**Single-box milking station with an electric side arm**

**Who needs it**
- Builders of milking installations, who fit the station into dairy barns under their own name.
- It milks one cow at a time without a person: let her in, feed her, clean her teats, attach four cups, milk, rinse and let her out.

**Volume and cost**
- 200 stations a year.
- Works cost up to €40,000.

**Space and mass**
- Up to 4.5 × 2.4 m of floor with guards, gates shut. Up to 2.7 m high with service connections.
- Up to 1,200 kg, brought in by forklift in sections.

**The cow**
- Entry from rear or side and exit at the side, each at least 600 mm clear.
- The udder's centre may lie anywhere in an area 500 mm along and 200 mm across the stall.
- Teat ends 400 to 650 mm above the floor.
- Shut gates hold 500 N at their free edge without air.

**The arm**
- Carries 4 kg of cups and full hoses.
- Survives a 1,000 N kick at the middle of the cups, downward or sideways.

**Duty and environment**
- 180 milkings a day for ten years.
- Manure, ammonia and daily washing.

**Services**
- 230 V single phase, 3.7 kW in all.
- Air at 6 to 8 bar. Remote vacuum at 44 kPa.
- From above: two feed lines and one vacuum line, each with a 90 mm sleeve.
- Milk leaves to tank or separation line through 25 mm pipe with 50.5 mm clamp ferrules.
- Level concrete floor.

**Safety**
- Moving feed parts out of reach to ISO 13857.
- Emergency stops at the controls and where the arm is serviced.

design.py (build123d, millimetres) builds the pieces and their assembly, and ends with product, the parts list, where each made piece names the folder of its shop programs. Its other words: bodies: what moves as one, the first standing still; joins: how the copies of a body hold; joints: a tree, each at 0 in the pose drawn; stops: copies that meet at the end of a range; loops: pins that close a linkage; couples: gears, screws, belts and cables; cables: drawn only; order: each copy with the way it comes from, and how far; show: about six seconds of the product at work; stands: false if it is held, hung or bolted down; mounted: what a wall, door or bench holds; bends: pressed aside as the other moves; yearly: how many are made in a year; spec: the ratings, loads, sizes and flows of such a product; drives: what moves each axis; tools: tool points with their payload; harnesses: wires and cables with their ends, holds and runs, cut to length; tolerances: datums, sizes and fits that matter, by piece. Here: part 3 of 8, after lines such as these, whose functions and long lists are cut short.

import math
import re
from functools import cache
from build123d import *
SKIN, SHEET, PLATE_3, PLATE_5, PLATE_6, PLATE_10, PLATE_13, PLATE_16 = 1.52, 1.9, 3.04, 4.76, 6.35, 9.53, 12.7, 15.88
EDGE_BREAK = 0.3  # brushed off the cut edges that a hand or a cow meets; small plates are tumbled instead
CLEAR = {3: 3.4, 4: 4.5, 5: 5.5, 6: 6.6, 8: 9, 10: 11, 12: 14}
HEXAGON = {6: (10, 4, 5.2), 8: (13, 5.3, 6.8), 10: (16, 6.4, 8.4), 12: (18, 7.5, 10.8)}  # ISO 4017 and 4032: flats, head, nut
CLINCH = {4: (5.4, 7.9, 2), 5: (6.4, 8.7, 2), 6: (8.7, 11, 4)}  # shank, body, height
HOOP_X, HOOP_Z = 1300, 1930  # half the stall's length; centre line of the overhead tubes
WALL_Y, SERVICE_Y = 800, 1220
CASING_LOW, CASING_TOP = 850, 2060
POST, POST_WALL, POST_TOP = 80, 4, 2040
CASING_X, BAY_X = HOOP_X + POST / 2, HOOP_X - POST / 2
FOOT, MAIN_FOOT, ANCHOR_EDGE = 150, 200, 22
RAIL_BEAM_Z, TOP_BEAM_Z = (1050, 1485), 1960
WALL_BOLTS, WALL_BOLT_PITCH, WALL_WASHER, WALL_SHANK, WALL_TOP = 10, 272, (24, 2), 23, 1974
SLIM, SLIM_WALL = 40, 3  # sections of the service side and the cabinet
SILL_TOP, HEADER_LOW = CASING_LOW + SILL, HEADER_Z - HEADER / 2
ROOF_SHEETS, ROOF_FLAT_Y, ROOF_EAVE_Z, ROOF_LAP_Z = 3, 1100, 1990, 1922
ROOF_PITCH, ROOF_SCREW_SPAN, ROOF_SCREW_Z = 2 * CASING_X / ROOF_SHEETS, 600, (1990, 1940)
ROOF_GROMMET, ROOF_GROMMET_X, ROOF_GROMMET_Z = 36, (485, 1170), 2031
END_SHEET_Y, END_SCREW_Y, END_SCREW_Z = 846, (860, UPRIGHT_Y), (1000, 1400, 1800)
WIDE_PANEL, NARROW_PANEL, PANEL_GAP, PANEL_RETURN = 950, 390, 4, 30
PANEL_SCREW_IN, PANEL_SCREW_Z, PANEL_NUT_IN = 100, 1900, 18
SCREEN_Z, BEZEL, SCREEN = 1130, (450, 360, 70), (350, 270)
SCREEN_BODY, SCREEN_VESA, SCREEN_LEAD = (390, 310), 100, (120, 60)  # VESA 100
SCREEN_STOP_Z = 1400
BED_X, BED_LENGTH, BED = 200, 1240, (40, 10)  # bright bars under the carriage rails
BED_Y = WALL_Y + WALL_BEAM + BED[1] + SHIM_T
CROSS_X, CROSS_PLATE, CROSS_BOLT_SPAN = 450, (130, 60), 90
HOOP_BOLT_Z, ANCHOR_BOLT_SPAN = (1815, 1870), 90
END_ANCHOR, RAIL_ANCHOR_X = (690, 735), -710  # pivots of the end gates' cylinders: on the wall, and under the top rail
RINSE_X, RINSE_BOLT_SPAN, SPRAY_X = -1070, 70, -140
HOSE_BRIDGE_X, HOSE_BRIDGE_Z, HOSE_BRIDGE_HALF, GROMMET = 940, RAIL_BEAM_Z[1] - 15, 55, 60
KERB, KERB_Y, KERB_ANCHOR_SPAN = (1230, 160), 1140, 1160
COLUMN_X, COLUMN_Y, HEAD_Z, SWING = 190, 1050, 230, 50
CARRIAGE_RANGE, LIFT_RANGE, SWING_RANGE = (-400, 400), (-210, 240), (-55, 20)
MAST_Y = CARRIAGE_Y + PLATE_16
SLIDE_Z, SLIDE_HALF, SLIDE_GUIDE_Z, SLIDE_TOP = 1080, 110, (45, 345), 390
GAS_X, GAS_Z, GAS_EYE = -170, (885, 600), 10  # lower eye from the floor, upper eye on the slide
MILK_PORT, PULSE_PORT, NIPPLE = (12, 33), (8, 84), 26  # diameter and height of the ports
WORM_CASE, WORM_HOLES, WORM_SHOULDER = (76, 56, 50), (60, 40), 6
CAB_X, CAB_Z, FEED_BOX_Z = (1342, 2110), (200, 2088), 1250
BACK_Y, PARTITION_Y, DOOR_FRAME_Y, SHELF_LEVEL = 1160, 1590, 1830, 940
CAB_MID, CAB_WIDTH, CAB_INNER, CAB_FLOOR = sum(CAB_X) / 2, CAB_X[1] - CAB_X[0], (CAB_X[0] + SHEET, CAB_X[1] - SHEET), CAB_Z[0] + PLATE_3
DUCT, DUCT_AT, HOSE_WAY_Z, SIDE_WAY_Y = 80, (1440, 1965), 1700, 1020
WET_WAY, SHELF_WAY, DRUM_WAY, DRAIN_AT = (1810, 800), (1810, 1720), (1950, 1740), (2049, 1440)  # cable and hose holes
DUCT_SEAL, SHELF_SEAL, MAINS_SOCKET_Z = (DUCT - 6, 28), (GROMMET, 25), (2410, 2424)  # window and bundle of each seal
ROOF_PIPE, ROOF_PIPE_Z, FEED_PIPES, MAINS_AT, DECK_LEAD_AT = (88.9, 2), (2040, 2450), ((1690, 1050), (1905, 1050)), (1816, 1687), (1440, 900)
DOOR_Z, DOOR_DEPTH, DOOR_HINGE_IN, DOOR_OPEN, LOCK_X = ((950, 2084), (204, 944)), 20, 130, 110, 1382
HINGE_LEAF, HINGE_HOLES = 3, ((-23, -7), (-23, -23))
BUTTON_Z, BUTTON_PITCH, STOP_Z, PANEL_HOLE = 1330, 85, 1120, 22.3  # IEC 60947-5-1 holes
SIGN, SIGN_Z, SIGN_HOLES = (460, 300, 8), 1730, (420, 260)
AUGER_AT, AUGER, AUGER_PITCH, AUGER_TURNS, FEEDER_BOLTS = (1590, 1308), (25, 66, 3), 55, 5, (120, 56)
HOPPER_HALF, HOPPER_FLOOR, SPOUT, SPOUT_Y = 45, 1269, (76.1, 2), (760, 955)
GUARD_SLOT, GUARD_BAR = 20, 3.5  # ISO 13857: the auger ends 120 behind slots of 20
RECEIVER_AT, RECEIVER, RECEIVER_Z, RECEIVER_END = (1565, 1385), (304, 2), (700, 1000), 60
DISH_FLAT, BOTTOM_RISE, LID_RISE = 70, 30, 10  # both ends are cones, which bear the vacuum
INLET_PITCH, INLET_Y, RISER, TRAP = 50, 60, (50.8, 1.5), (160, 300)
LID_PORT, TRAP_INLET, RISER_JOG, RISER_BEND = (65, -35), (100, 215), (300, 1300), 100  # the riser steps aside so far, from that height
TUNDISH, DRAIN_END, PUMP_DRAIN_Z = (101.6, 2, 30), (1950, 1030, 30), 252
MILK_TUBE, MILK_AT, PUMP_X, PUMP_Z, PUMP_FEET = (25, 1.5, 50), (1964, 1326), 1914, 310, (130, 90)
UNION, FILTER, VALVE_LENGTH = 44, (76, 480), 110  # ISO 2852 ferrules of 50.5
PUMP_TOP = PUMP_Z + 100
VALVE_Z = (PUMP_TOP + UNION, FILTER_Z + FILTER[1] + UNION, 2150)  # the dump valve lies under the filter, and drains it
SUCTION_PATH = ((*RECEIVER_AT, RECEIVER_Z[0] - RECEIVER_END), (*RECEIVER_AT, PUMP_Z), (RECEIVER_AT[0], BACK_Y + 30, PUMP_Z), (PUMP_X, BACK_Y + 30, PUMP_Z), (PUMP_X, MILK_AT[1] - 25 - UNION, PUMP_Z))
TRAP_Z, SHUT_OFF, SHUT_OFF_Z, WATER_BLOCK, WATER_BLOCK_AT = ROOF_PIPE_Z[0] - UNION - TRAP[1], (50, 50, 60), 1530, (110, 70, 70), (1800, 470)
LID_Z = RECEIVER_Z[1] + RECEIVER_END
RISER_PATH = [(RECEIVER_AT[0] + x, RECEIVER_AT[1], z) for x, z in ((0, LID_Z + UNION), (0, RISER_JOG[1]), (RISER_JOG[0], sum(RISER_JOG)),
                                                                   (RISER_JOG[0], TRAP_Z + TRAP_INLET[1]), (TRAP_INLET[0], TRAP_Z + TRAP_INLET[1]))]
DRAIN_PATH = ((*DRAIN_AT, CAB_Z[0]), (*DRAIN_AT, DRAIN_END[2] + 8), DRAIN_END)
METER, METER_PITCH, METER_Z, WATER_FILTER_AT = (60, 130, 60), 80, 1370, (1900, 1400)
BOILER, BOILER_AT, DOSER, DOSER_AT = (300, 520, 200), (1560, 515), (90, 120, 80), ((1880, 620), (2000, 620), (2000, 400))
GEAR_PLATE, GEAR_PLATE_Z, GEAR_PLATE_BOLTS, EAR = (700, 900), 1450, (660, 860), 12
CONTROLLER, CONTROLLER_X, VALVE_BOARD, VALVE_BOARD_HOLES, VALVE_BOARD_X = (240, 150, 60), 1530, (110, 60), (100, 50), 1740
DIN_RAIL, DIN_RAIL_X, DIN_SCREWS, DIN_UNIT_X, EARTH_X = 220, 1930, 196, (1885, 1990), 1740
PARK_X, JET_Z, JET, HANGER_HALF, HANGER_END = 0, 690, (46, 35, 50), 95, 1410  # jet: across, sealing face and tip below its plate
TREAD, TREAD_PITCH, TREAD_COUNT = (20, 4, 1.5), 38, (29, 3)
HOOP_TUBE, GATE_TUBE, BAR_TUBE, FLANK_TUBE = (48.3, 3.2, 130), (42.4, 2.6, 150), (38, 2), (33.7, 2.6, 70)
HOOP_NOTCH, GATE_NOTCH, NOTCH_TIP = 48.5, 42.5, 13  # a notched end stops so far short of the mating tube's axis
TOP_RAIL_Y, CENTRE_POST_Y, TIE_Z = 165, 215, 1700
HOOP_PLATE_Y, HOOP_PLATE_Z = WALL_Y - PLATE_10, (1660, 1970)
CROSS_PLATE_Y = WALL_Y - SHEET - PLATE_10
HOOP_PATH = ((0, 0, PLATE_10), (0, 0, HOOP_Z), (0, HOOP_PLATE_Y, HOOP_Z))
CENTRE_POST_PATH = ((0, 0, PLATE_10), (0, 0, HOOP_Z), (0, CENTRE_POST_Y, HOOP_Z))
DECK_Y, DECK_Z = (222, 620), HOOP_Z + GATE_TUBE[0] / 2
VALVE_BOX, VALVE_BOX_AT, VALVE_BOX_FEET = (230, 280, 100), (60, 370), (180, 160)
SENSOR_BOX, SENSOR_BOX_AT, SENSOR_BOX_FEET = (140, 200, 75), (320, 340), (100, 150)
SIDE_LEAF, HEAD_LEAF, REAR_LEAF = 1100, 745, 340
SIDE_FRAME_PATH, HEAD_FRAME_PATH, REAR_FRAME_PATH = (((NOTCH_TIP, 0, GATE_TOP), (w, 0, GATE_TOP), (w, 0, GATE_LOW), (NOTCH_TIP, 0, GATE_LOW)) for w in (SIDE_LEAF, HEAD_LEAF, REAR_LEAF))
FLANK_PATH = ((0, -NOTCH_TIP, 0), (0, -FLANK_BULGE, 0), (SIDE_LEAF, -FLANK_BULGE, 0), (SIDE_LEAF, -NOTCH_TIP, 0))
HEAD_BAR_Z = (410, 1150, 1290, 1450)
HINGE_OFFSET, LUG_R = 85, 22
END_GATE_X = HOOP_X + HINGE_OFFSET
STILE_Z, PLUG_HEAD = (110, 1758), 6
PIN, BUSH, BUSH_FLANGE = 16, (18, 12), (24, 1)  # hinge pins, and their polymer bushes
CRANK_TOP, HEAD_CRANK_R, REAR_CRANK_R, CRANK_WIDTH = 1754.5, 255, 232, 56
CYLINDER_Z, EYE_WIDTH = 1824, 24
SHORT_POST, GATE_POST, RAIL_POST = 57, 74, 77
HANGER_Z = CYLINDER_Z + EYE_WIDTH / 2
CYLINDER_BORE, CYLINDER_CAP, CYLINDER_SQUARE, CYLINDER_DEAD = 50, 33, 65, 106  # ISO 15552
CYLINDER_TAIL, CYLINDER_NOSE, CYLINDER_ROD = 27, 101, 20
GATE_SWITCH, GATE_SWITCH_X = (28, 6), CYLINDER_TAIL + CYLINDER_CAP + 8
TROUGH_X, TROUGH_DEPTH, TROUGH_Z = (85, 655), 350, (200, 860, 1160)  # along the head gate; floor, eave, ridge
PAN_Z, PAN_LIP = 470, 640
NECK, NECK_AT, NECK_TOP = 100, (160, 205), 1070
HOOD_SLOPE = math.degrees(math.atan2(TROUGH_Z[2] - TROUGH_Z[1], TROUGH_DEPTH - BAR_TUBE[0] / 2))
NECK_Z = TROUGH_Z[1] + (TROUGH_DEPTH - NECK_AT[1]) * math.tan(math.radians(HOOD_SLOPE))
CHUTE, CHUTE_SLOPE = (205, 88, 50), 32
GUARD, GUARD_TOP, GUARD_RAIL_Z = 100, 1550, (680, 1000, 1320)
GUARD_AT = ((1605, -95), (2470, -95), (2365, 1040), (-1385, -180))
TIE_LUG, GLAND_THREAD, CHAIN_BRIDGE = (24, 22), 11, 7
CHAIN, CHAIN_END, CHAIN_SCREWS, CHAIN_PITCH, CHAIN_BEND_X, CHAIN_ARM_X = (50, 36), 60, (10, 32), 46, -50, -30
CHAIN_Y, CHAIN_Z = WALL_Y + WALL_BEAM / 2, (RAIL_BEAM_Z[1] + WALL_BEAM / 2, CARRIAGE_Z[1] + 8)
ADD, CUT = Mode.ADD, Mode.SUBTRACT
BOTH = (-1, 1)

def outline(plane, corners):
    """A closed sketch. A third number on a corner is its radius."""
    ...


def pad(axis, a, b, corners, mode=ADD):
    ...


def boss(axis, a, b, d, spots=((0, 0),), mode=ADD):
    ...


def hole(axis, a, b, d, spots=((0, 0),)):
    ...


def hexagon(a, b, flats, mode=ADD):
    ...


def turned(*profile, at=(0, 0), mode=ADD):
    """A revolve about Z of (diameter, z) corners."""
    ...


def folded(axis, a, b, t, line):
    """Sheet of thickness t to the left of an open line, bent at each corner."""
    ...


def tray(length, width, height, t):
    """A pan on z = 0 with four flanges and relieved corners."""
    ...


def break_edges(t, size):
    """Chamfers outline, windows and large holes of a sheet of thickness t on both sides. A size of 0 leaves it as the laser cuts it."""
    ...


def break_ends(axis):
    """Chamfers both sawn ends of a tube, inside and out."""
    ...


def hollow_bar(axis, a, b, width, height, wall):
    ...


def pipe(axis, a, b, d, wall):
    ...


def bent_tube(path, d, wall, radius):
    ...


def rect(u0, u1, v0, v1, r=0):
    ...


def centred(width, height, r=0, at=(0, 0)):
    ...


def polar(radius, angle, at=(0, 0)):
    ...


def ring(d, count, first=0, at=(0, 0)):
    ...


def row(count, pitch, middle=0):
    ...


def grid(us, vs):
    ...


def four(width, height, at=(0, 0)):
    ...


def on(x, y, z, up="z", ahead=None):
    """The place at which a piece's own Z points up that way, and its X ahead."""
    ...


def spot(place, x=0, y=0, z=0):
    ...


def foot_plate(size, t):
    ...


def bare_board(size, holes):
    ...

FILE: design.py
@cache
def make_cabinet_back():
    with BuildPart() as piece:
        pad("y", 0, SHEET, rect(*CAB_INNER, CAB_FLOOR, CAB_Z[1]))
        for size, at in ((DUCT - 6, DUCT_AT), (130, (DUCT_AT[0], HOSE_WAY_Z)), (AUGER[1] + 8, AUGER_AT)):
            pad("y", 0, SHEET, centred(size, size, 6, at), CUT)
        hole("y", 0, SHEET, CLINCH[5][0], four(*FEEDER_BOLTS, AUGER_AT))
    return piece.part


@cache
def make_partition():
    with BuildPart() as piece:
        pad("y", 0, PLATE_3, rect(*CAB_INNER, CAB_FLOOR, CAB_Z[1]))
        pad("y", 0, PLATE_3, centred(DUCT - 6, DUCT - 6, 6, DUCT_AT), CUT)
        hole("y", 0, PLATE_3, GROMMET, [WET_WAY, WATER_WAY])
        hole("y", 0, PLATE_3, CLINCH[5][0], WET_HOLES + LOW_HOLES)
        hole("y", 0, PLATE_3, CLINCH[6][0], GEAR_PLATE_HOLES)
    return piece.part


@cache
def make_cable_duct():
    with BuildPart() as piece:
        hollow_bar("y", BACK_Y + SHEET, PARTITION_Y, DUCT, DUCT, 2)
    return piece.part


@cache
def make_cabinet_shelf():
    with BuildPart() as piece:
        pad("z", 0, PLATE_3, rect(*CAB_INNER, PARTITION_Y + PLATE_3, DOOR_FRAME_Y - PLATE_3))
        pad("z", 0, PLATE_3, centred(SHELF_SEAL[0], SHELF_SEAL[0], 6, SHELF_WAY), CUT)
    return piece.part


@cache
def make_grommet(bore=48, t=PLATE_3):
    with BuildPart() as piece:
        turned((bore, -3), (63, -3), (63, 0), (GROMMET, 0), (GROMMET, t), (68, t), (68, t + 3), (bore, t + 3))
    return piece.part


@cache
def make_entry_seal(size, bore):
    """One half of a split seal that closes a square window round a bundle."""
    with BuildPart() as piece:
        for low, high, lap in ((-3, 0, 1.5), (0, PLATE_3, 0), (PLATE_3, PLATE_3 + 8, 8)):
            pad("z", low, high, centred(size + lap, size + lap, 6))
        hole("z", -3, PLATE_3 + 8, bore)
        split(bisect_by=Plane.YZ)
    return piece.part


@cache
def make_door_frame():
    with BuildPart() as piece:
        pad("y", 0, PLATE_3, rect(*CAB_INNER, CAB_FLOOR, CAB_Z[1]))
        for low, top in DOOR_Z:
            pad("y", 0, PLATE_3, rect(CAB_X[0] + 22, CAB_X[1] - 22, low + 22, top - 22, 10), CUT)
    return piece.part


@cache
def make_cabinet_roof(broken=EDGE_BREAK):
    with BuildPart() as piece:
        pad("z", 0, SHEET, rect(CAB_X[0], CAB_X[1] + 8, WALL_Y - 8, DOOR_FRAME_Y + DOOR_DEPTH + 4, 5))
        for d, spots in ((ROOF_PIPE[0], [*FEED_PIPES, RECEIVER_AT]), (GATE_TUBE[0], [MAINS_AT]), (32, [DECK_LEAD_AT]), (40, [SERVICES_AT])):
            hole("z", 0, SHEET, d + 0.4, spots)
        hole("z", 0, SHEET, GROMMET, [MILK_AT])  # passes the delivery pipe's ferrules
        break_edges(SHEET, broken)
    return piece.part


@cache
def make_roof_pipe():  # two for feed and one for vacuum; each takes a 90 mm sleeve
    with BuildPart() as piece:
        pipe("z", *ROOF_PIPE_Z, *ROOF_PIPE)
        break_ends(Axis.Z)
    return piece.part


@cache
def make_mains_pipe():
    with BuildPart() as piece:
        pipe("z", CAB_Z[1] - 10, MAINS_SOCKET_Z[0], *GATE_TUBE[:2])
    return piece.part


# Feeder
@cache
def make_feed_box():
    with BuildPart() as piece:
        folded("x", *CAB_INNER, SHEET, [(WALL_Y, CAB_Z[1]), (WALL_Y, FEED_BOX_Z), (BACK_Y, FEED_BOX_Z)])
        hole("y", WALL_Y, WALL_Y + SHEET, SPOUT[0] + 0.4, [AUGER_AT])
    return piece.part


@cache
def make_hopper_wall():
    with BuildPart() as piece:
        folded("y", WALL_Y + SHEET, BACK_Y, SKIN, [(HOPPER_HALF, HOPPER_FLOOR), (-HOPPER_HALF, HOPPER_FLOOR), (-HOPPER_HALF, CAB_Z[1] - 1)])
    return piece.part


@cache
def make_hopper_slope():
    with BuildPart() as piece:
        folded("y", WALL_Y + SHEET, BACK_Y, SKIN, [(410, CAB_Z[1] - 1), (410, 1760), (HOPPER_HALF, 1350), (HOPPER_HALF, HOPPER_FLOOR - 4)])
    return piece.part


@cache
def make_feed_spout():
    with BuildPart() as piece:
        pipe("y", *SPOUT_Y, *SPOUT)
    return piece.part


@cache
def make_spout_guard():
    with BuildPart() as piece:
        boss("y", -PLATE_3, 0, SPOUT[0])
        with BuildSketch(Plane.XZ) as slots:
            with Locations(*grid(row(3, GUARD_SLOT + GUARD_BAR), [-SPOUT[0] / 3])):
                Rectangle(GUARD_SLOT, SPOUT[0])
            Circle(SPOUT[0] / 2 - GUARD_BAR, mode=Mode.INTERSECT)
        extrude(slots.sketch, PLATE_3, mode=CUT)
    return piece.part


@cache
def make_feeder_flange():
    with BuildPart() as piece:
        pad("z", 0, PLATE_3, centred(100, 144, 8))
        hole("z", 0, PLATE_3, 19)
        hole("z", 0, PLATE_3, CLEAR[5], four(*WORM_HOLES) + four(*FEEDER_BOLTS[::-1]))
    return piece.part


@cache
def make_auger():
    with BuildPart() as piece:
        core, outside, t = AUGER
        with BuildLine() as line:
            Helix(AUGER_PITCH, AUGER_TURNS * AUGER_PITCH, core / 2)
        sweep(outline(Plane.XZ, rect(core / 2, outside / 2, 0, t)), line.wire(), is_frenet=True)
    return piece.part


# Milk line
@cache
def make_receiver_body():
    with BuildPart() as piece:
        pipe("z", RECEIVER_Z[0], RECEIVER_Z[1] - UNION, *RECEIVER)
    return piece.part


def dished_end(flat, rise, outlet):
    """From a flat of that diameter, over a cone that rises so far, to a straight rim."""
    cone = math.atan2(rise, (RECEIVER[0] - flat) / 2)
    for wall, mode in ((0, ADD), (SHEET, CUT)):
        corners = [(flat - 2 * wall * math.tan(cone / 2), wall, 20 - wall), (RECEIVER[0] - 2 * wall, rise + wall * math.tan(math.pi / 4 - cone / 2), 25 - wall)]
        turned((0, wall), *corners, (RECEIVER[0] - 2 * wall, RECEIVER_END), (0, RECEIVER_END), mode=mode)
    hole("z", 0, SHEET, outlet)


@cache
def make_receiver_bottom():
    with BuildPart() as piece:
        dished_end(DISH_FLAT, BOTTOM_RISE, MILK_TUBE[0] - 2 * MILK_TUBE[1])
    return piece.part


def on_lid(x, y):
    """The place of a port so far from the receiver's axis, square to the cone of its lid."""
    slope = 2 * LID_RISE / (RECEIVER[0] - DISH_FLAT)
    drop = slope * (math.hypot(x, y) - DISH_FLAT / 2)
    return Pos(*RECEIVER_AT, LID_Z) * Location((x, y, -drop), (-y, x, 0), math.degrees(math.atan(slope)))


@cache
def make_receiver_top():
    with BuildPart() as piece:
        dished_end(DISH_FLAT, LID_RISE, RISER[0] - 2 * RISER[1])
        with Locations(*[RECEIVER_LID.inverse() * at for at in (*INLETS, PROBE, *LID_PORTS)]):
            Hole(MILK_PORT[0] / 2 - 1, 2 * SHEET)
    return piece.part


@cache
def make_level_probe():
    with BuildPart() as piece:
        turned((0, -400), (8, -400), (8, 0), (28, 0), (28, 20), (22, 20), (22, 60, 2), (0, 60))
    return piece.part


@cache
def make_vacuum_sensor():
    with BuildPart() as piece:
        turned((0, -2), (9.8, -2), (9.8, 0), (18, 0), (18, 14), (22, 14), (22, 60, 2), (0, 60))
    return piece.part


@cache
def make_spray_head():
    with BuildPart() as piece:
        turned((0, -70), (9.8, -70), (9.8, 0), (16, 0), (16, 4), (10, 4), (10, NIPPLE), (7, NIPPLE), (7, -68), (0, -68))
        for axis, z in (("x", -62), ("y", -56)):
            hole(axis, -5, 5, 2, [(0, z)])
    return piece.part


@cache
def make_riser():  # enters the trap high in its side, so that nothing runs back into the milk
    with BuildPart() as piece:
        bent_tube(RISER_PATH, *RISER, RISER_BEND)
    return piece.part


@cache
def make_trap():
    with BuildPart() as piece:
        d, height = TRAP
        wall = [(16, 0), (16, 20), (d, 60), (d, height - 50), (ROOF_PIPE[0], height - 20), (ROOF_PIPE[0], height)]
        turned((0, 0), *wall, (0, height))
        boss("x", 0, TRAP_INLET[0], RISER[0], [(0, TRAP_INLET[1])])
        boss("y", -d / 2 - NIPPLE, 0, 12, [(0, height / 2)])
        boss("x", -d / 2 - NIPPLE, 0, 10, [(0, TRAP_INLET[1])])  # wash jet, aimed into the riser
        turned((0, 3), *[(d - 4, max(z, 3)) for d, z in wall], (0, height), mode=CUT)  # vacuum holds the drain flap shut
        hole("x", 0, TRAP_INLET[0], RISER[0] - 2 * RISER[1], [(0, TRAP_INLET[1])])
        hole("x", -d, 0, 4, [(0, TRAP_INLET[1])])
        hole("y", -d, 0, 10, [(0, height / 2)])
    return piece.part


@cache
def make_cradle():
    with BuildPart() as piece:
        folded("x", -185, 185, PLATE_3, [(RECEIVER_AT[1] - 175, 0), (PARTITION_Y, 0), (PARTITION_Y, 90)])
        hole("z", 0, PLATE_3, RECEIVER[0] + 0.4, [(0, RECEIVER_AT[1])])
        hole("y", PARTITION_Y - PLATE_3, PARTITION_Y, CLEAR[5], CRADLE_HOLES)
    return piece.part


@cache
def make_suction_pipe():
    with BuildPart() as piece:
        bent_tube(SUCTION_PATH, *MILK_TUBE)
    return piece.part


@cache
def make_milk_pump():
    with BuildPart() as piece:
        y = MILK_AT[1]
        for a, b, d in ((-25, 25, 150), (25, 55, 80), (55, 235, 135)):
            boss("y", y + a, y + b, d, [(PUMP_X, PUMP_Z)])
        boss("z", PUMP_Z, PUMP_TOP, MILK_TUBE[0], [MILK_AT])
        pad("z", CAB_FLOOR, CAB_FLOOR + 14, centred(160, 120, 6, (PUMP_X, y + 140)))
        pad("z", CAB_FLOOR, PUMP_TOP, centred(80, 80, 6, (PUMP_X, y + 140)))  # foot and terminal box
        hole("y", y - 15, y + 15, 130, [(PUMP_X, PUMP_Z)])
        hole("y", y - 25, y, 22, [(PUMP_X, PUMP_Z)])
        hole("y", y - 25, y, 12, [(PUMP_X, PUMP_DRAIN_Z)])
        hole("z", PUMP_Z, PUMP_TOP, 22, [MILK_AT])
        hole("z", CAB_FLOOR, CAB_FLOOR + 14, 8, PUMP_BOLTS)
    return piece.part


@cache
def make_drain_valve():  # at the lowest point: empties pump, suction pipe and receiver after rejected milk and after a wash
    with BuildPart() as piece:
        turned((12, 0), (16, 0), (16, 12), (36, 12, 3), (36, 48, 3), (0, 48), (0, 20), (12, 20))
        boss("x", -70, 0, 32, [(0, 30)])
        boss("x", 0, 44, 16, [(0, 30)])
        hole("x", 10, 44, 12, [(0, 30)])
    return piece.part


@cache
def make_tundish():
    with BuildPart() as piece:
        pipe("z", 0, TUNDISH[2], *TUNDISH[:2])
    return piece.part


@cache
def make_drain_pipe():
    with BuildPart() as piece:
        bent_tube(DRAIN_PATH, *RISER, RISER_BEND)
    return piece.part


@cache
def make_union(d, wall):
    with BuildPart() as piece:
        turned((d - 2 * wall, 0), (d, 0), (d, 14), (d + 33, 14, 3), (d + 33, 30, 3), (d, 30), (d, UNION), (d - 2 * wall, UNION))
        pad("z", 17, 27, rect(d / 2 + 12, d / 2 + 38, -12, 12, 4))
    return piece.part


@cache
def make_milk_filter():
    with BuildPart() as piece:
        d, length = FILTER
        wall = [(25, 0), (25, 15), (d, 50), (d, length - 50), (25, length - 15), (25, length)]
        turned(*wall, *[(d - 3, z) for d, z in wall[::-1]])
    return piece.part


@cache
def make_milk_valve():
    with BuildPart() as piece:
        middle = VALVE_LENGTH / 2
        turned((0, 0), (25, 0), (25, 25), (58, 25, 8), (58, VALVE_LENGTH - 25, 8), (25, VALVE_LENGTH - 25), (25, VALVE_LENGTH), (0, VALVE_LENGTH))
        boss("x", -50, 0, 30, [(0, middle)])
        boss("x", -125, -50, 56, [(0, middle)])
        boss("y", 0, 55, 25, [(0, middle)])
        hole("y", 0, 55, 20, [(0, middle)])
        hole("z", 0, VALVE_LENGTH, 22)
    return piece.part


@cache
def make_delivery_pipe():
    with BuildPart() as piece:
        pipe("z", VALVE_Z[1] + VALVE_LENGTH + UNION, VALVE_Z[2] - UNION, *MILK_TUBE[:2])
    return piece.part


def eared_box(size):
    """A unit on its back plate, with a screw ear above and below."""
    width, height, depth = size
    pad("z", 0, 2, centred(min(width, 40), height + 4 * EAR, 4))
    pad("z", 0, depth, centred(width, height, 4))
    hole("z", 0, 2, CLEAR[5], grid([0], row(2, height + 2 * EAR)))


@cache
def make_quarter_meter():
    with BuildPart() as piece:
        eared_box(METER)
        boss("y", -METER[1] / 2 - NIPPLE, METER[1] / 2 + NIPPLE, MILK_PORT[0], [(0, 40)])
        hole("y", -METER[1], METER[1], MILK_PORT[0] - 2, [(0, 40)])
    return piece.part


@cache
def make_shut_off_valve():
    with BuildPart() as piece:
        eared_box(SHUT_OFF)
        hole("y", -SHUT_OFF[1], SHUT_OFF[1], 15, [(0, 40)])
    return piece.part


@cache
def make_water_filter():
    with BuildPart() as piece:
        pad("z", 0, 145, centred(124, 50, 4))
        pad("z", 0, 2, rect(-55, 55, 0, 50, 4))
        hole("z", 0, 2, CLEAR[5], grid(row(2, 80), [37]))
        boss("y", -70, -25, 122, [(0, 82)])
        boss("y", -300, -70, 106, [(0, 82)])
        fillet(piece.edges().group_by(Axis.Y)[0], 20)
    return piece.part


@cache
def wall_unit(size, vents):
    with BuildPart() as piece:
        eared_box(size)
        chamfer(piece.edges().group_by(Axis.Z)[-1], 2)
        for x in row(vents, 8):
            pad("z", size[2] - 2, size[2], centred(3, 30, at=(x, -size[1] / 4)), CUT)
    return piece.part


@cache
def make_dosing_pump():
    with BuildPart() as piece:
        eared_box(DOSER)
        boss("z", DOSER[2], DOSER[2] + 28, 70)
    return piece.part


@cache
def make_spray_pump():
    with BuildPart() as piece:
        eared_box((*DOSER[:2], 20))
        boss("y", 0, DOSER[1] / 2, 64, [(0, 48)])
        pad("y", -DOSER[1] / 2, 0, centred(76, 76, 12, (0, 50)))
    return piece.part


# Switch cabinet
@cache
def make_mounting_plate():
    with BuildPart() as piece:
        pad("y", 0, PLATE_6, centred(*GEAR_PLATE, 6, (CAB_MID, GEAR_PLATE_Z)))
        hole("y", 0, PLATE_6, CLEAR[6], GEAR_PLATE_HOLES)
        for d, places in ((5, GEAR_EARS), (3, VALVE_PILLARS), (6, EARTHS)):
            hole("y", 0, PLATE_6, d, [spot(at)[::2] for at in places])
    return piece.part


@cache
def make_mounting_rail():
    with BuildPart() as piece:
        half = [(13.5, 0), (13.5, 6.5), (17.5, 6.5), (17.5, 7.5), (12.5, 7.5), (12.5, 1)]
        pad("x", -DIN_RAIL / 2, DIN_RAIL / 2, half + [(-y, z) for y, z in half[::-1]])
        hole("z", 0, 1, CLEAR[5], grid(row(2, DIN_SCREWS), [0]))
    return piece.part


@cache
def rail_unit(width, depth):
    with BuildPart() as piece:
        half = [(17.7, 7.5), (17.7, 6.4), (17, 6.4), (18.5, 3), (20, 3), (20, 7.5), (42, 7.5), (42, depth - 14), (22, depth - 14), (22, depth)]
        pad("x", -width / 2, width / 2, half + [(-y, z) for y, z in half[::-1]])
    return piece.part


@cache
def make_earth_stud():
    with BuildPart() as piece:
        turned((0, 0), (14, 0), (14, 3), (6, 3), (6, 19), (0, 19))
        hexagon(4.5, 4.5 + HEXAGON[6][2], HEXAGON[6][0])
    return piece.part


@cache
def make_tie_mount():
    with BuildPart() as piece:
        pad("z", 0, 2, rect(-12, 32, -8, 8, 2))
        pad("z", 0, 12, centred(24, 16))
        pad("y", -8, 8, rect(-6, 6, 3, 9), CUT)
        hole("z", 0, 2, CLEAR[5], [(22, 0)])
    return piece.part


def make_valve_board():
    return bare_board(VALVE_BOARD, VALVE_BOARD_HOLES)


def door(low, top):
    """Its face lies on z = 0 and its Y points up."""
    tray(CAB_WIDTH, top - low, DOOR_DEPTH, SKIN)
    hole("z", 0, SKIN, PANEL_HOLE, grid([LOCK_X - CAB_MID], row(2, top - low - 2 * DOOR_HINGE_IN)))


@cache
def make_upper_door(broken=EDGE_BREAK):
    with BuildPart() as piece:
        middle = sum(DOOR_Z[0]) / 2
        door(*DOOR_Z[0])
        hole("z", 0, SKIN, PANEL_HOLE, [*grid(row(3, BUTTON_PITCH), [BUTTON_Z - middle]), (0, STOP_Z - middle)])
        hole("z", 0, SKIN, CLEAR[6], four(*SIGN_HOLES, (0, SIGN_Z - middle)))
        hole("z", 0, SKIN, 10, [(0, SIGN_Z + SIGN[1] / 2 + 8 - middle)])
        break_edges(SKIN, broken)
    return piece.part


@cache
def make_lower_door(broken=EDGE_BREAK):
    with BuildPart() as piece:
        door(*DOOR_Z[1])
        break_edges(SKIN, broken)
    return piece.part


@cache
def make_door_seal(low, top):  # drawn as the shut door squeezes it, by 28 percent
    with BuildPart() as piece:
        for inset, mode in ((12, ADD), (36, CUT)):
            pad("z", SKIN, DOOR_DEPTH + 1, centred(CAB_WIDTH - inset, top - low - inset, 8), mode)
    return piece.part


@cache
def make_hinge_half(side):
    with BuildPart() as piece:
        low, top = sorted((0, 30 * side))
        boss("z", low, top, 14)
        pad("z", low, top, [(-8, 1.5 * side), (0, 1.5 * side), (-4, 14 * side), (-8, 14 * side)])
        boss("z", 0, 20 + side, 7 + 0.05 * side, mode=CUT if side > 0 else ADD)
        if side < 0:  # the open door's flange meets this finger
            pad("z", low, top - 2, [polar(along, 90 - DOOR_OPEN, polar(out, 180 - DOOR_OPEN)) for along, out, _ in rect(0, 16, 2, 8)])
            pad("x", -8, HINGE_LEAF - 8, rect(-31, -10, low, top))
            hole("x", -8, 0, CLEAR[5], HINGE_HOLES)
    return piece.part


@cache
def make_lock():
    with BuildPart() as piece:
        turned((12.1, -23), (22, -23), (22, 0), (30, 0), (28, 4), (12.1, 4))
    return piece.part


@cache
def make_lock_cam():
    with BuildPart() as piece:
        behind = -DOOR_DEPTH - 1 - PLATE_3
        boss("z", behind, 4, 12)
        pad("z", behind - 4, behind, rect(-9, 34, -9, 9, 6))
        pad("z", 0, 4, centred(14, 2), CUT)
    return piece.part


@cache
def make_button():
    with BuildPart() as piece:
        turned((0, -42), (20, -42), (20, -16), (22, -16), (22, 0), (30, 0), (29, 10, 1), (23, 10), (23, 12, 1), (0, 12))
    return piece.part


@cache
def make_stop_button():
    with BuildPart() as piece:
        turned((0, -42), (20, -42), (20, -16), (22, -16), (22, 3), (30, 3), (30, 24), (40, 24), (40, 39, 6), (0, 39))
    return piece.part


@cache
def make_stop_collar():
    with BuildPart() as piece:
        turned((PANEL_HOLE, 0), (72, 0), (68, 32, 1), (62, 32, 1), (64, 3), (PANEL_HOLE, 3))
    return piece.part


@cache
def make_sign():
    with BuildPart() as piece:
        pad("z", 0, SIGN[2], centred(*SIGN[:2], 3))
        hole("z", 0, SIGN[2], CLEAR[6], four(*SIGN_HOLES))
    return piece.part


@cache
def make_sign_lamp():
    with BuildPart() as piece:
        pad("x", -SIGN[0] / 2, SIGN[0] / 2, rect(0, 16, -3, SIGN[2] + 3, 2))
        boss("z", -GAS_EYE - 5, 0, 9.9, [(0, 8)])  # its rubber stem stops the hole in the door
    return piece.part


# Cup rinse, brush rinse and kerb
@cache
def make_rinse_hanger():
    with BuildPart() as piece:
        folded("x", RINSE_X - HANGER_HALF, RINSE_X + HANGER_HALF, PLATE_5, [(SERVICE_Y, SILL_TOP - 8), (SERVICE_Y, JET_Z), (HANGER_END, JET_Z)])
        pad("y", SERVICE_Y, SERVICE_Y + PLATE_5, rect(RINSE_X - 55, RINSE_X + 55, JET_Z + 35, CASING_LOW, 12), CUT)
        hole("y", SERVICE_Y, SERVICE_Y + PLATE_5, CLEAR[6], RINSE_BOLTS)
        hole("z", JET_Z, JET_Z + PLATE_5, CLEAR[10], JETS)
    return piece.part


@cache
def make_rinse_jet():
    with BuildPart() as piece:
        d, face, tip = JET
        turned((10, 0), (d - 12, 0), (d, face - 12), (d, face), (20, face), (20, tip - 4), (15, tip), (10, tip))
    return piece.part


@cache
def make_kerb_plate(broken=EDGE_BREAK):
    with BuildPart() as piece:
        length, width, height = TREAD
        pad("z", 0, SHEET, centred(*KERB))
        treads = [Pos(x, y) * Rot(0, 0, 45 * (-1) ** (i + j)) for i, x in enumerate(row(TREAD_COUNT[0], TREAD_PITCH)) for j, y in enumerate(row(TREAD_COUNT[1], TREAD_PITCH))]
        for z, mode in ((SHEET, ADD), (0, CUT)):
            with BuildSketch(Plane.XY.offset(z)) as sketch:
                with Locations(*treads):
                    RectangleRounded(length + 2 * height, width + 2 * height, 1.5 + height)
            extrude(sketch.sketch, height, taper=45, mode=mode)
        hole("z", 0, SHEET, CLEAR[8], grid(row(2, KERB_ANCHOR_SPAN), [0]))
        break_edges(SHEET, broken)
    return piece.part


# Casing
@cache
def make_wall_sheet(broken=EDGE_BREAK):
    with BuildPart() as piece:
        pad("y", -SHEET / 2, SHEET / 2, rect(1, BAY_X - 1, CASING_LOW, WALL_TOP, 2))
        hole("y", -SHEET, SHEET, CLEAR[8], grid(row(WALL_BOLTS, WALL_BOLT_PITCH)[WALL_BOLTS // 2:], RAIL_BEAM_Z) + grid(TOP_BOLT_X, [HOOP_Z]))
        break_edges(SHEET, broken)
    return piece.part

def roof_sheet(side, broken):  # three lengths for a brake of 1250
    with BuildPart() as piece:
        front, back = WALL_Y - SKIN, SERVICE_Y + SKIN
        folded("x", 0.5 - ROOF_PITCH / 2, ROOF_PITCH / 2 - 0.5, SKIN, [(back, ROOF_LAP_Z), (back, ROOF_EAVE_Z), (ROOF_FLAT_Y, CASING_TOP), (front, CASING_TOP), (front, WALL_TOP + 2)])
        hole("y", front, WALL_Y, CLEAR[6], grid(row(2, ROOF_SCREW_SPAN), ROOF_SCREW_Z[:1]))
        hole("y", SERVICE_Y, back, CLEAR[6], grid(row(2, ROOF_SCREW_SPAN), ROOF_SCREW_Z[1:]))
        if side:
            hole("y", front, WALL_Y, ROOF_GROMMET, [(side * (x - ROOF_PITCH), ROOF_GROMMET_Z) for x in ROOF_GROMMET_X])
        break_edges(SKIN, broken)
    return piece.part


@cache
def make_rear_roof_sheet(broken=EDGE_BREAK):
    return roof_sheet(-1, broken)


@cache
def make_roof_sheet(broken=EDGE_BREAK):
    return roof_sheet(0, broken)


@cache
def make_front_roof_sheet(broken=EDGE_BREAK):
    return roof_sheet(1, broken)


@cache
def make_roof_grommet():
    with BuildPart() as piece:
        d = ROOF_GROMMET
        turned((d - 8, -SKIN - 2.5), (d + 3, -SKIN - 2.5), (d + 3, -SKIN), (d, -SKIN), (d, 0), (d + 10, 0), (d + 8, 5, 2), (d - 6, 5, 1), (d - 10, 1), (0, 1), (0, 0), (d - 8, 0))
    return piece.part


@cache
def make_end_sheet(broken=EDGE_BREAK):
    with BuildPart() as piece:
        pad("x", -SKIN, 0, [(END_SHEET_Y, CASING_LOW), (SERVICE_Y, CASING_LOW), (SERVICE_Y, ROOF_EAVE_Z), (ROOF_FLAT_Y, CASING_TOP), (WALL_Y, CASING_TOP), (WALL_Y, WALL_TOP), (END_SHEET_Y, WALL_TOP)])
        hole("x", -SKIN, 0, CLEAR[6], grid(END_SCREW_Y, END_SCREW_Z))
        break_edges(SKIN, broken)
    return piece.part


def service_panel(width):
    """It stands on the sill by its return, and lies against the header."""
    half, inner, height = (width - PANEL_GAP) / 2, width / 2 - SLIM - PANEL_GAP, ROOF_LAP_Z - PANEL_GAP - SILL_TOP
    pad("y", 0, SKIN, rect(-half, half, PANEL_GAP, height))
    if width == WIDE_PANEL:  # stiffened by a return on each side
        low, top = 2 * PANEL_RETURN, HEADER_LOW - SILL_TOP - 2 * PANEL_GAP
        for s in BOTH:
            pad("y", 0, SKIN, centred(10, top - low + 4, at=(s * half, (low + top) / 2)), CUT)
        folded("z", low, top, SKIN, [(half, -20), (half, SKIN), (-half, SKIN), (-half, -20)])
    folded("x", -inner, inner, SKIN, [(-PANEL_RETURN, 0), (SKIN, 0), (SKIN, PANEL_RETURN)])
    hole("y", 0, SKIN, CLEAR[6], grid(row(2, width - 2 * PANEL_SCREW_IN), [PANEL_SCREW_Z - SILL_TOP]))
    hole("z", 0, SKIN, CLINCH[6][0], grid(row(2, width - 2 * PANEL_SCREW_IN), [-PANEL_NUT_IN]))


@cache
def make_narrow_panel(broken=EDGE_BREAK):
    with BuildPart() as piece:
        service_panel(NARROW_PANEL)
        break_edges(SKIN, broken)
    return piece.part


@cache
def make_wide_panel(broken=EDGE_BREAK):
    with BuildPart() as piece:
        service_panel(WIDE_PANEL)
        break_edges(SKIN, broken)
    return piece.part


@cache
def make_screen_panel(broken=EDGE_BREAK):
    with BuildPart() as piece:
        service_panel(WIDE_PANEL)
        hole("y", 0, SKIN, CLEAR[4], four(SCREEN_VESA, SCREEN_VESA, (0, SCREEN_Z - SILL_TOP)))
        hole("y", 0, SKIN, 40, [(SCREEN_LEAD[0], SCREEN_Z - SILL_TOP + SCREEN_LEAD[1])])
        hole("y", 0, SKIN, PANEL_HOLE, [(0, SCREEN_STOP_Z - SILL_TOP)])
        break_edges(SKIN, broken)
    return piece.part


@cache
def make_screen_bezel(broken=EDGE_BREAK):
    with BuildPart() as piece:
        tray(*BEZEL, SKIN)
        pad("z", 0, SKIN, centred(*SCREEN, 3), CUT)
        break_edges(SKIN, broken)
    return piece.part


@cache
def make_touch_screen():
    with BuildPart() as piece:
        pad("z", SKIN, BEZEL[2], centred(*SCREEN_BODY, 6))
        hole("z", BEZEL[2] - 10, BEZEL[2], 4, four(SCREEN_VESA, SCREEN_VESA))
        hole("z", BEZEL[2] - 45, BEZEL[2], 36, [SCREEN_LEAD])  # sunk M12 socket
    return piece.part


# Stall frame
@cache
def make_hoop():
    with BuildPart() as piece:
        bent_tube(HOOP_PATH, *HOOP_TUBE)
    return piece.part


@cache
def make_centre_post():
    with BuildPart() as piece:
        bent_tube(CENTRE_POST_PATH, *HOOP_TUBE)
    return piece.part


@cache
def make_post_cap():
    with BuildPart() as piece:
        boss("z", 0, PLATE_3, 46)
    return piece.part


def make_stall_foot():
    return foot_plate(FOOT, PLATE_10)


@cache
def notched_tube(length, d, wall, first, last):  # along X between two tube axes; no notch at an end that is 0
    with BuildPart() as piece:
        pipe("x", NOTCH_TIP, length - NOTCH_TIP * bool(last), d, wall)
        hole("z", -d, d, first)
        if last:
            hole("z", -d, d, last, [(length, 0)])
    return piece.part


def make_top_rail():
    return notched_tube(HOOP_X, *GATE_TUBE[:2], HOOP_NOTCH, HOOP_NOTCH)


def make_hoop_tie():
    return notched_tube(HOOP_PLATE_Y, *GATE_TUBE[:2], HOOP_NOTCH, 0)


def make_cross_tube():
    return notched_tube(CROSS_PLATE_Y - TOP_RAIL_Y, *GATE_TUBE[:2], GATE_NOTCH, 0)


@cache
def make_anchor_bar():
    with BuildPart() as piece:
        hollow_bar("x", NOTCH_TIP - CROSS_X, CROSS_X - NOTCH_TIP, SLIM, SLIM, SLIM_WALL)
        hole("z", -SLIM, SLIM, GATE_NOTCH, grid(row(2, 2 * CROSS_X), [0]))
    return piece.part


@cache
def make_hoop_plate(broken=EDGE_BREAK):
    with BuildPart() as piece:
        pad("y", 0, PLATE_10, rect(2 - POST / 2, POST / 2 - 2, *HOOP_PLATE_Z, 6))
        hole("y", 0, PLATE_10, CLEAR[10], grid([0], HOOP_BOLT_Z))
        break_edges(PLATE_10, broken)
    return piece.part


@cache
def make_cross_plate():
    with BuildPart() as piece:
        pad("z", 0, PLATE_10, centred(*CROSS_PLATE, 6))
        hole("z", 0, PLATE_10, CLEAR[8], grid(row(2, CROSS_BOLT_SPAN), [0]))
    return piece.part


@cache
def make_deck(broken=EDGE_BREAK):
    with BuildPart() as piece:
        pad("z", 0, PLATE_3, rect(-CROSS_X - 5, CROSS_X + 5, *DECK_Y, 8))
        hole("z", 0, PLATE_3, CLEAR[5], four(*VALVE_BOX_FEET, VALVE_BOX_AT) + four(*SENSOR_BOX_FEET, SENSOR_BOX_AT))
        hole("z", 0, PLATE_3, 60, [SENSOR_BOX_AT])
        break_edges(PLATE_3, broken)
    return piece.part


@cache
def lidded_box(size, feet):
    with BuildPart() as piece:
        pad("z", 0, size[2] - 20, centred(size[0] - 6, size[1] - 6, 8))
        pad("z", size[2] - 20, size[2], centred(size[0], size[1], 10))
        chamfer(piece.edges().group_by(Axis.Z)[-1], 3)
        hole("z", 0, 10, 5, four(*feet))
    return piece.part


@cache
def make_valve_box():
    with BuildPart() as piece:
        add(lidded_box(VALVE_BOX, VALVE_BOX_FEET))
        for x in row(5, 36):  # exhaust vents
            pad("y", -VALVE_BOX[1] / 2, 8 - VALVE_BOX[1] / 2, centred(8, 36, 3, (x, 36)), CUT)
    return piece.part


# Hinges: each lug is drawn about its pin
@cache
def make_tube_lug():
    with BuildPart() as piece:
        pad("z", 0, PLATE_10, [(NOTCH_TIP - HINGE_OFFSET, -LUG_R - 1), (LUG_R, -LUG_R - 1, LUG_R), (LUG_R, LUG_R + 1, LUG_R), (NOTCH_TIP - HINGE_OFFSET, LUG_R + 1)])
        hole("z", 0, PLATE_10, HOOP_NOTCH, [(-HINGE_OFFSET, 0)])
        hole("z", 0, PLATE_10, BUSH[0])
    return piece.part


@cache
def make_post_lug():
    with BuildPart() as piece:
        side, front = END_GATE_X - CASING_X, WALL_Y - HEAD_LEAF
        pad("z", 0, PLATE_10, [(-LUG_R, -LUG_R, 18), (LUG_R, -LUG_R, 18), (side, front), (side, front + POST / 2), (-LUG_R, front, 18)])
        hole("z", 0, PLATE_10, BUSH[0])
    return piece.part


@cache
def make_plate_lug():
    with BuildPart() as piece:
        root = HOOP_PLATE_Y - HEAD_LEAF
        pad("z", 0, PLATE_10, [(-LUG_R, -LUG_R, 18), (LUG_R, -LUG_R, 18), (LUG_R, LUG_R, 18), (32 - HINGE_OFFSET, root), (-32 - HINGE_OFFSET, root), (-32 - HINGE_OFFSET, root - 12)])
        hole("z", 0, PLATE_10, BUSH[0])
    return piece.part


@cache
def make_hinge_bush():
    with BuildPart() as piece:
        (outside, length), (flange, t) = BUSH, BUSH_FLANGE
        turned((PIN + 0.06, -t), (flange, -t), (flange, 0), (outside, 0), (outside, length - t - 0.8), (outside - 0.6, length - t), (PIN + 0.06, length - t))
    return piece.part


@cache
def make_shoulder_screw(length):  # ISO 7379; z = 0 is the shoulder's end
    with BuildPart() as piece:
        turned((0, -18), (10, -18), (12, -17), (12, 0), (PIN - 0.03, 0), (PIN - 0.03, length), (24, length), (24, length + 10), (22, length + 11), (0, length + 11))
        hexagon(length + 5, length + 11, 8, CUT)
    return piece.part


# Gates: hinge axis on Z, leaf along X
@cache
def make_stile():
    with BuildPart() as piece:
        pipe("z", *STILE_Z, *GATE_TUBE[:2])
    return piece.part


@cache
def make_stile_plug():
    with BuildPart() as piece:
        turned((12, -16), (35, -16), (37, -15), (37, 0), (42, 0), (42, PLUG_HEAD - 1), (40, PLUG_HEAD), (12, PLUG_HEAD))
    return piece.part


@cache
def gate_frame(path):
    with BuildPart() as piece:
        bent_tube(path, *GATE_TUBE)
        hole("z", *STILE_Z, GATE_NOTCH)
    return piece.part


def make_side_frame():
    return gate_frame(SIDE_FRAME_PATH)


def make_head_frame():
    return gate_frame(HEAD_FRAME_PATH)


def make_rear_frame():
    return gate_frame(REAR_FRAME_PATH)


def make_side_bar():
    return notched_tube(SIDE_LEAF, *BAR_TUBE, GATE_NOTCH, GATE_NOTCH)


def make_head_bar():
    return notched_tube(HEAD_LEAF, *BAR_TUBE, GATE_NOTCH, GATE_NOTCH)


def make_rear_bar():
    return notched_tube(REAR_LEAF, *BAR_TUBE, GATE_NOTCH, GATE_NOTCH)


@cache
def make_flank_rail():
    with BuildPart() as piece:
        bent_tube(FLANK_PATH, *FLANK_TUBE)
        hole("z", -GATE_NOTCH, GATE_NOTCH, GATE_NOTCH, [(0, 0), (SIDE_LEAF, 0)])
    return piece.part


@cache
def make_gate_clevis():
    with BuildPart() as piece:
        top = 2 * PLATE_6 + GATE_POST + EYE_WIDTH + 1
        folded("y", -20, 20, PLATE_6, [(-25, 0), (55, 0), (55, top), (-25, top)])
        hole("z", top - PLATE_6, top, PIN + 0.3)
    return piece.part


@cache
def pivot_post(height):
    with BuildPart() as piece:
        turned((0, 0), (26, 0), (28, 1), (28, height - 3), (22, height), (12, height), (12, height - 28), (0, height - 28))
    return piece.part


def make_gate_post():
    return pivot_post(GATE_POST)


def make_crank_post():
    return pivot_post(SHORT_POST)


@cache
def make_rail_post():  # saddled under the top rail
    with BuildPart() as piece:
        add(pivot_post(RAIL_POST))
        hole("x", -GATE_NOTCH, GATE_NOTCH, GATE_NOTCH, [(0, RAIL_POST + HANGER_Z - HOOP_Z)])
    return piece.part


def crank(radius, broken):  # a collar round the stile, and an arm along X
    with BuildPart() as piece:
        with BuildSketch():
            Circle(38)
            with Locations((radius / 2, 0)):
                SlotCenterToCenter(radius, CRANK_WIDTH)
            Circle(GATE_TUBE[0] / 2 + 0.2, mode=CUT)
        extrude(amount=PLATE_16)
        break_edges(PLATE_16, broken)
    return piece.part


def make_head_crank(broken=EDGE_BREAK):
    return crank(HEAD_CRANK_R, broken)


@cache
def make_rear_crank(broken=EDGE_BREAK):
    return crank(REAR_CRANK_R, broken)


@cache
def make_cylinder_bracket():
    with BuildPart() as piece:
        shelf = CRANK_TOP - PLATE_10 - HOOP_Z
        folded("x", -62, 62, PLATE_10, [(END_ANCHOR[1] - WALL_Y - 24, shelf), (0, shelf), (0, 25)])
        hole("y", -PLATE_10, 0, CLEAR[8], grid(row(2, ANCHOR_BOLT_SPAN), [0]))
    return piece.part


@cache
def make_gate_cylinder(stroke):  # along X from its rear eye
    with BuildPart() as piece:
        rear, front = CYLINDER_TAIL, CYLINDER_TAIL + CYLINDER_DEAD + stroke
        pad("x", rear, front, centred(CYLINDER_SQUARE - 5, CYLINDER_SQUARE - 5, 8))
        for slot in ring(CYLINDER_SQUARE - 5, 4):  # sensor slots
            pad("x", rear, front, centred(6, 6, at=slot), CUT)
        for x in (rear, front - CYLINDER_CAP):
            pad("x", x, x + CYLINDER_CAP, centred(CYLINDER_SQUARE, CYLINDER_SQUARE, 6))
            pad("z", 0, CYLINDER_SQUARE / 2 + 20, centred(16, 16, 3, (x + CYLINDER_CAP / 2, 0)))  # G1/4 flow control elbow
        boss("z", -CYLINDER_SQUARE / 2 - 18, 0, 26, [(rear + CYLINDER_CAP / 2, 0)])  # end lock: a sprung pin holds the gate shut until air comes to open it
        boss("x", front, front + 27, 40)
        pad("z", 0.2 - EYE_WIDTH / 2, EYE_WIDTH / 2 - 0.2, [(-18, -19, 18), (rear, -19), (rear, 19), (-18, 19, 18)])
        hole("z", -EYE_WIDTH, EYE_WIDTH, PIN + 0.04)
        hole("x", rear + CYLINDER_CAP, front - CYLINDER_CAP, CYLINDER_BORE)
        hole("x", front - CYLINDER_CAP, front + 27, CYLINDER_ROD + 0.2)
    return piece.part


@cache
def make_gate_rod(stroke):  # along X from its rod eye
    with BuildPart() as piece:
        end = CYLINDER_NOSE + CYLINDER_DEAD + stroke - CYLINDER_CAP
        boss("x", 12, end - 0.1, CYLINDER_ROD)
        boss("x", end - CYLINDER_DEAD + 2 * CYLINDER_CAP + 0.1, end - 0.1, CYLINDER_BORE - 0.2)
        boss("z", 0.2 - EYE_WIDTH / 2, EYE_WIDTH / 2 - 0.2, 42)
        pad("x", 45, 72, ring(27, 6))
        hole("z", -EYE_WIDTH, EYE_WIDTH, PIN + 0.04)
    return piece.part


@cache
def make_gate_switch():
    with BuildPart() as piece:
        length, size = GATE_SWITCH
        pad("x", 0, length, centred(size, size))
        hole("z", size / 2 - 1, size / 2, 3, [(6, 0)])  # its clamp screw
    return piece.part


# Trough, in the head gate's frame
@cache
def make_trough_shell(broken=EDGE_BREAK):
    with BuildPart() as piece:
        mouth = BAR_TUBE[0] / 2
        folded("x", *TROUGH_X, SHEET, [(mouth + 4, TROUGH_Z[0]), (TROUGH_DEPTH, TROUGH_Z[0]), (TROUGH_DEPTH, TROUGH_Z[1]), polar(4, -HOOD_SLOPE, (mouth, TROUGH_Z[2]))])
        with Locations(Pos(*NECK_AT, NECK_Z) * Rot(-HOOD_SLOPE, 0, 0)):
            Box(NECK - 10, NECK + 15, 4 * SHEET, mode=CUT)
        break_edges(SHEET, broken)
    return piece.part


@cache
def make_trough_cheek(broken=EDGE_BREAK):
    with BuildPart() as piece:
        mouth = BAR_TUBE[0] / 2
        pad("x", 0, SHEET, [(mouth - 7, TROUGH_Z[0]), (TROUGH_DEPTH, TROUGH_Z[0], 4), (TROUGH_DEPTH, TROUGH_Z[1], 4), (mouth, TROUGH_Z[2]), (mouth - 7, TROUGH_Z[2])])
        hole("x", 0, SHEET, BAR_TUBE[0], grid([0], HEAD_BAR_Z[:2]))  # saddles on two of the gate's bars
        break_edges(SHEET, broken)
    return piece.part


@cache
def make_trough_pan(broken=EDGE_BREAK):
    with BuildPart() as piece:
        folded("x", *TROUGH_X, SHEET, [(25, PAN_LIP), (100, PAN_Z), (TROUGH_DEPTH - 100, PAN_Z), (TROUGH_DEPTH - SHEET - 0.5, PAN_LIP)])
        break_edges(SHEET, broken)
    return piece.part


@cache
def make_trough_neck():
    with BuildPart() as piece:
        hollow_bar("z", -NECK, NECK_TOP - NECK_Z, NECK, NECK, 2)
        split(bisect_by=Plane.XY.rotated((-HOOD_SLOPE, 0, 0)))
    return piece.part


@cache
def make_feed_chute():
    with BuildPart() as piece:
        length, width, height = CHUTE
        folded("x", -length, 25, SHEET, [(-width / 2, height), (-width / 2, 0), (width / 2, 0), (width / 2, height)])
    return piece.part


# Guards
@cache
def make_guard_post():
    with BuildPart() as piece:
        hollow_bar("z", PLATE_10, GUARD_TOP, GUARD, GUARD, POST_WALL)
        break_ends(Axis.Z)
        hole("x", 0, GUARD / 2, 12, grid([0], GUARD_RAIL_Z))  # vents the rails in the zinc bath
    return piece.part


def make_guard_foot():
    return foot_plate(MAIN_FOOT, PLATE_10)


@cache
def make_guard_cap():
    with BuildPart() as piece:
        pad("z", 0, PLATE_3, centred(GUARD - 3, GUARD - 3, 7))
        hole("z", 0, PLATE_3, 12)  # vent
    return piece.part


@cache
def make_guard_rail():
    with BuildPart() as piece:
        pipe("x", GUARD / 2, GUARD_AT[1][0] - GUARD_AT[0][0] - GUARD / 2, *HOOP_TUBE[:2])
    return piece.part


# Cable holds
@cache
def make_tie_lug():
    with BuildPart() as piece:
        length, height = TIE_LUG
        pad("y", -PLATE_3 / 2, PLATE_3 / 2, [(-length / 2, 0), (length / 2, 0), (length / 2, height, 3), (-length / 2, height, 3)])
        pad("y", -PLATE_3, PLATE_3, centred(12, 8, 2, (0, height - 9)), CUT)
    return piece.part


@cache
def make_energy_chain():
    with BuildPart() as piece:
        (width, height), r, ends = CHAIN, (CHAIN_Z[1] - CHAIN_Z[0]) / 2, (BED_X, COLUMN_X + CHAIN_ARM_X)
        for wall, mode in ((0, ADD), (1.5, CUT)):
            out, inner = r + height / 2 - wall, r - height / 2 + wall
            pad("y", wall - width / 2, width / 2 - wall, [(ends[0], -out), (ends[0], -inner), *[(CHAIN_BEND_X - inner, s * inner, inner - 0.1) for s in BOTH], (ends[1], inner),
                                                          (ends[1], out), *[(CHAIN_BEND_X - out, -s * out, out - 0.1) for s in BOTH]], mode)
        with BuildPart(mode=CUT):  # slit in the outer face
            pad("y", -1, 1, rect(CHAIN_BEND_X - r - height, ends[0], -r - height, r + height))
            pad("y", -1, 1, [(ends[0], -r), (ends[0], r), (CHAIN_BEND_X - r, r, r - 0.1), (CHAIN_BEND_X - r, -r, r - 0.1)], CUT)
        straight = [(k * CHAIN_PITCH, turn) for k in range(1, 5) for turn in (0, -180)]
        with Locations(*[Pos(CHAIN_BEND_X + x, 0, 0) * Rot(0, turn, 0) * Pos(0, 0, r + 4) for x, turn in straight + grid([0], row(9, 22.5, -90))]):
            Box(3, width, height, mode=CUT)  # the links hang together by the band on the inside of the bend
    return piece.part


@cache
def make_chain_end():  # open on top: cables are laid in with their plugs on, and tied to its bridge
    with BuildPart() as piece:
        width, height = CHAIN
        pad("z", 0, height, rect(0, CHAIN_END, -width / 2, width / 2))
        pad("z", 3, height, rect(0, CHAIN_END, 5 - width / 2, width / 2 - 5), CUT)
        pad("z", 3, CHAIN_BRIDGE, rect(CHAIN_END - 16, CHAIN_END, -10, 10))
        pad("y", -10, 10, rect(CHAIN_END - 11, CHAIN_END - 5, 3, 5), CUT)
        hole("z", 0, 3, CLEAR[5], grid(CHAIN_SCREWS, [0]))
    return piece.part


@cache
def make_gland(d, bore):
    with BuildPart() as piece:
        hexagon(0, 6, d + 4)
        turned((0, -GLAND_THREAD), (d, -GLAND_THREAD), (d, 9), (d + 3, 9), (d + 3, 24, 4), (0, 24))
        hole("z", -GLAND_THREAD, 24, bore)
    return piece.part


# Hole rows that frame and casing share
TOP_BOLT_X = row(2, CROSS_BOLT_SPAN, CROSS_X) + row(2, ANCHOR_BOLT_SPAN, END_ANCHOR[0])
ROOF_SCREW_X = [x for middle in row(ROOF_SHEETS, ROOF_PITCH) for x in row(2, ROOF_SCREW_SPAN, middle)]
PANELS = [(-WIDE_PANEL - NARROW_PANEL / 2, NARROW_PANEL), (-WIDE_PANEL / 2, WIDE_PANEL), (WIDE_PANEL / 2, WIDE_PANEL), (WIDE_PANEL + NARROW_PANEL / 2, NARROW_PANEL)]
PANEL_SCREW_X = [x for middle, width in PANELS for x in row(2, width - 2 * PANEL_SCREW_IN, middle)]
WALL_SCREWS = [on(x, WALL_Y - SHEET, z, "-y") for x, z in grid(row(WALL_BOLTS, WALL_BOLT_PITCH), RAIL_BEAM_Z)]

# Carriage, lift and swing
MAST, SLIDE = Pos(COLUMN_X, MAST_Y, 0), Pos(COLUMN_X, COLUMN_Y, SLIDE_Z)
ARM = Pos(COLUMN_X, COLUMN_Y, HEAD_Z) * Rot(0, 0, SWING)
SPINDLE = SLIDE * Rot(0, 0, -sum(SWING_RANGE) / 2)
LONG_RAILS = [on(BED_X, BED_Y, z, "y") for z in RAIL_BEAM_Z]
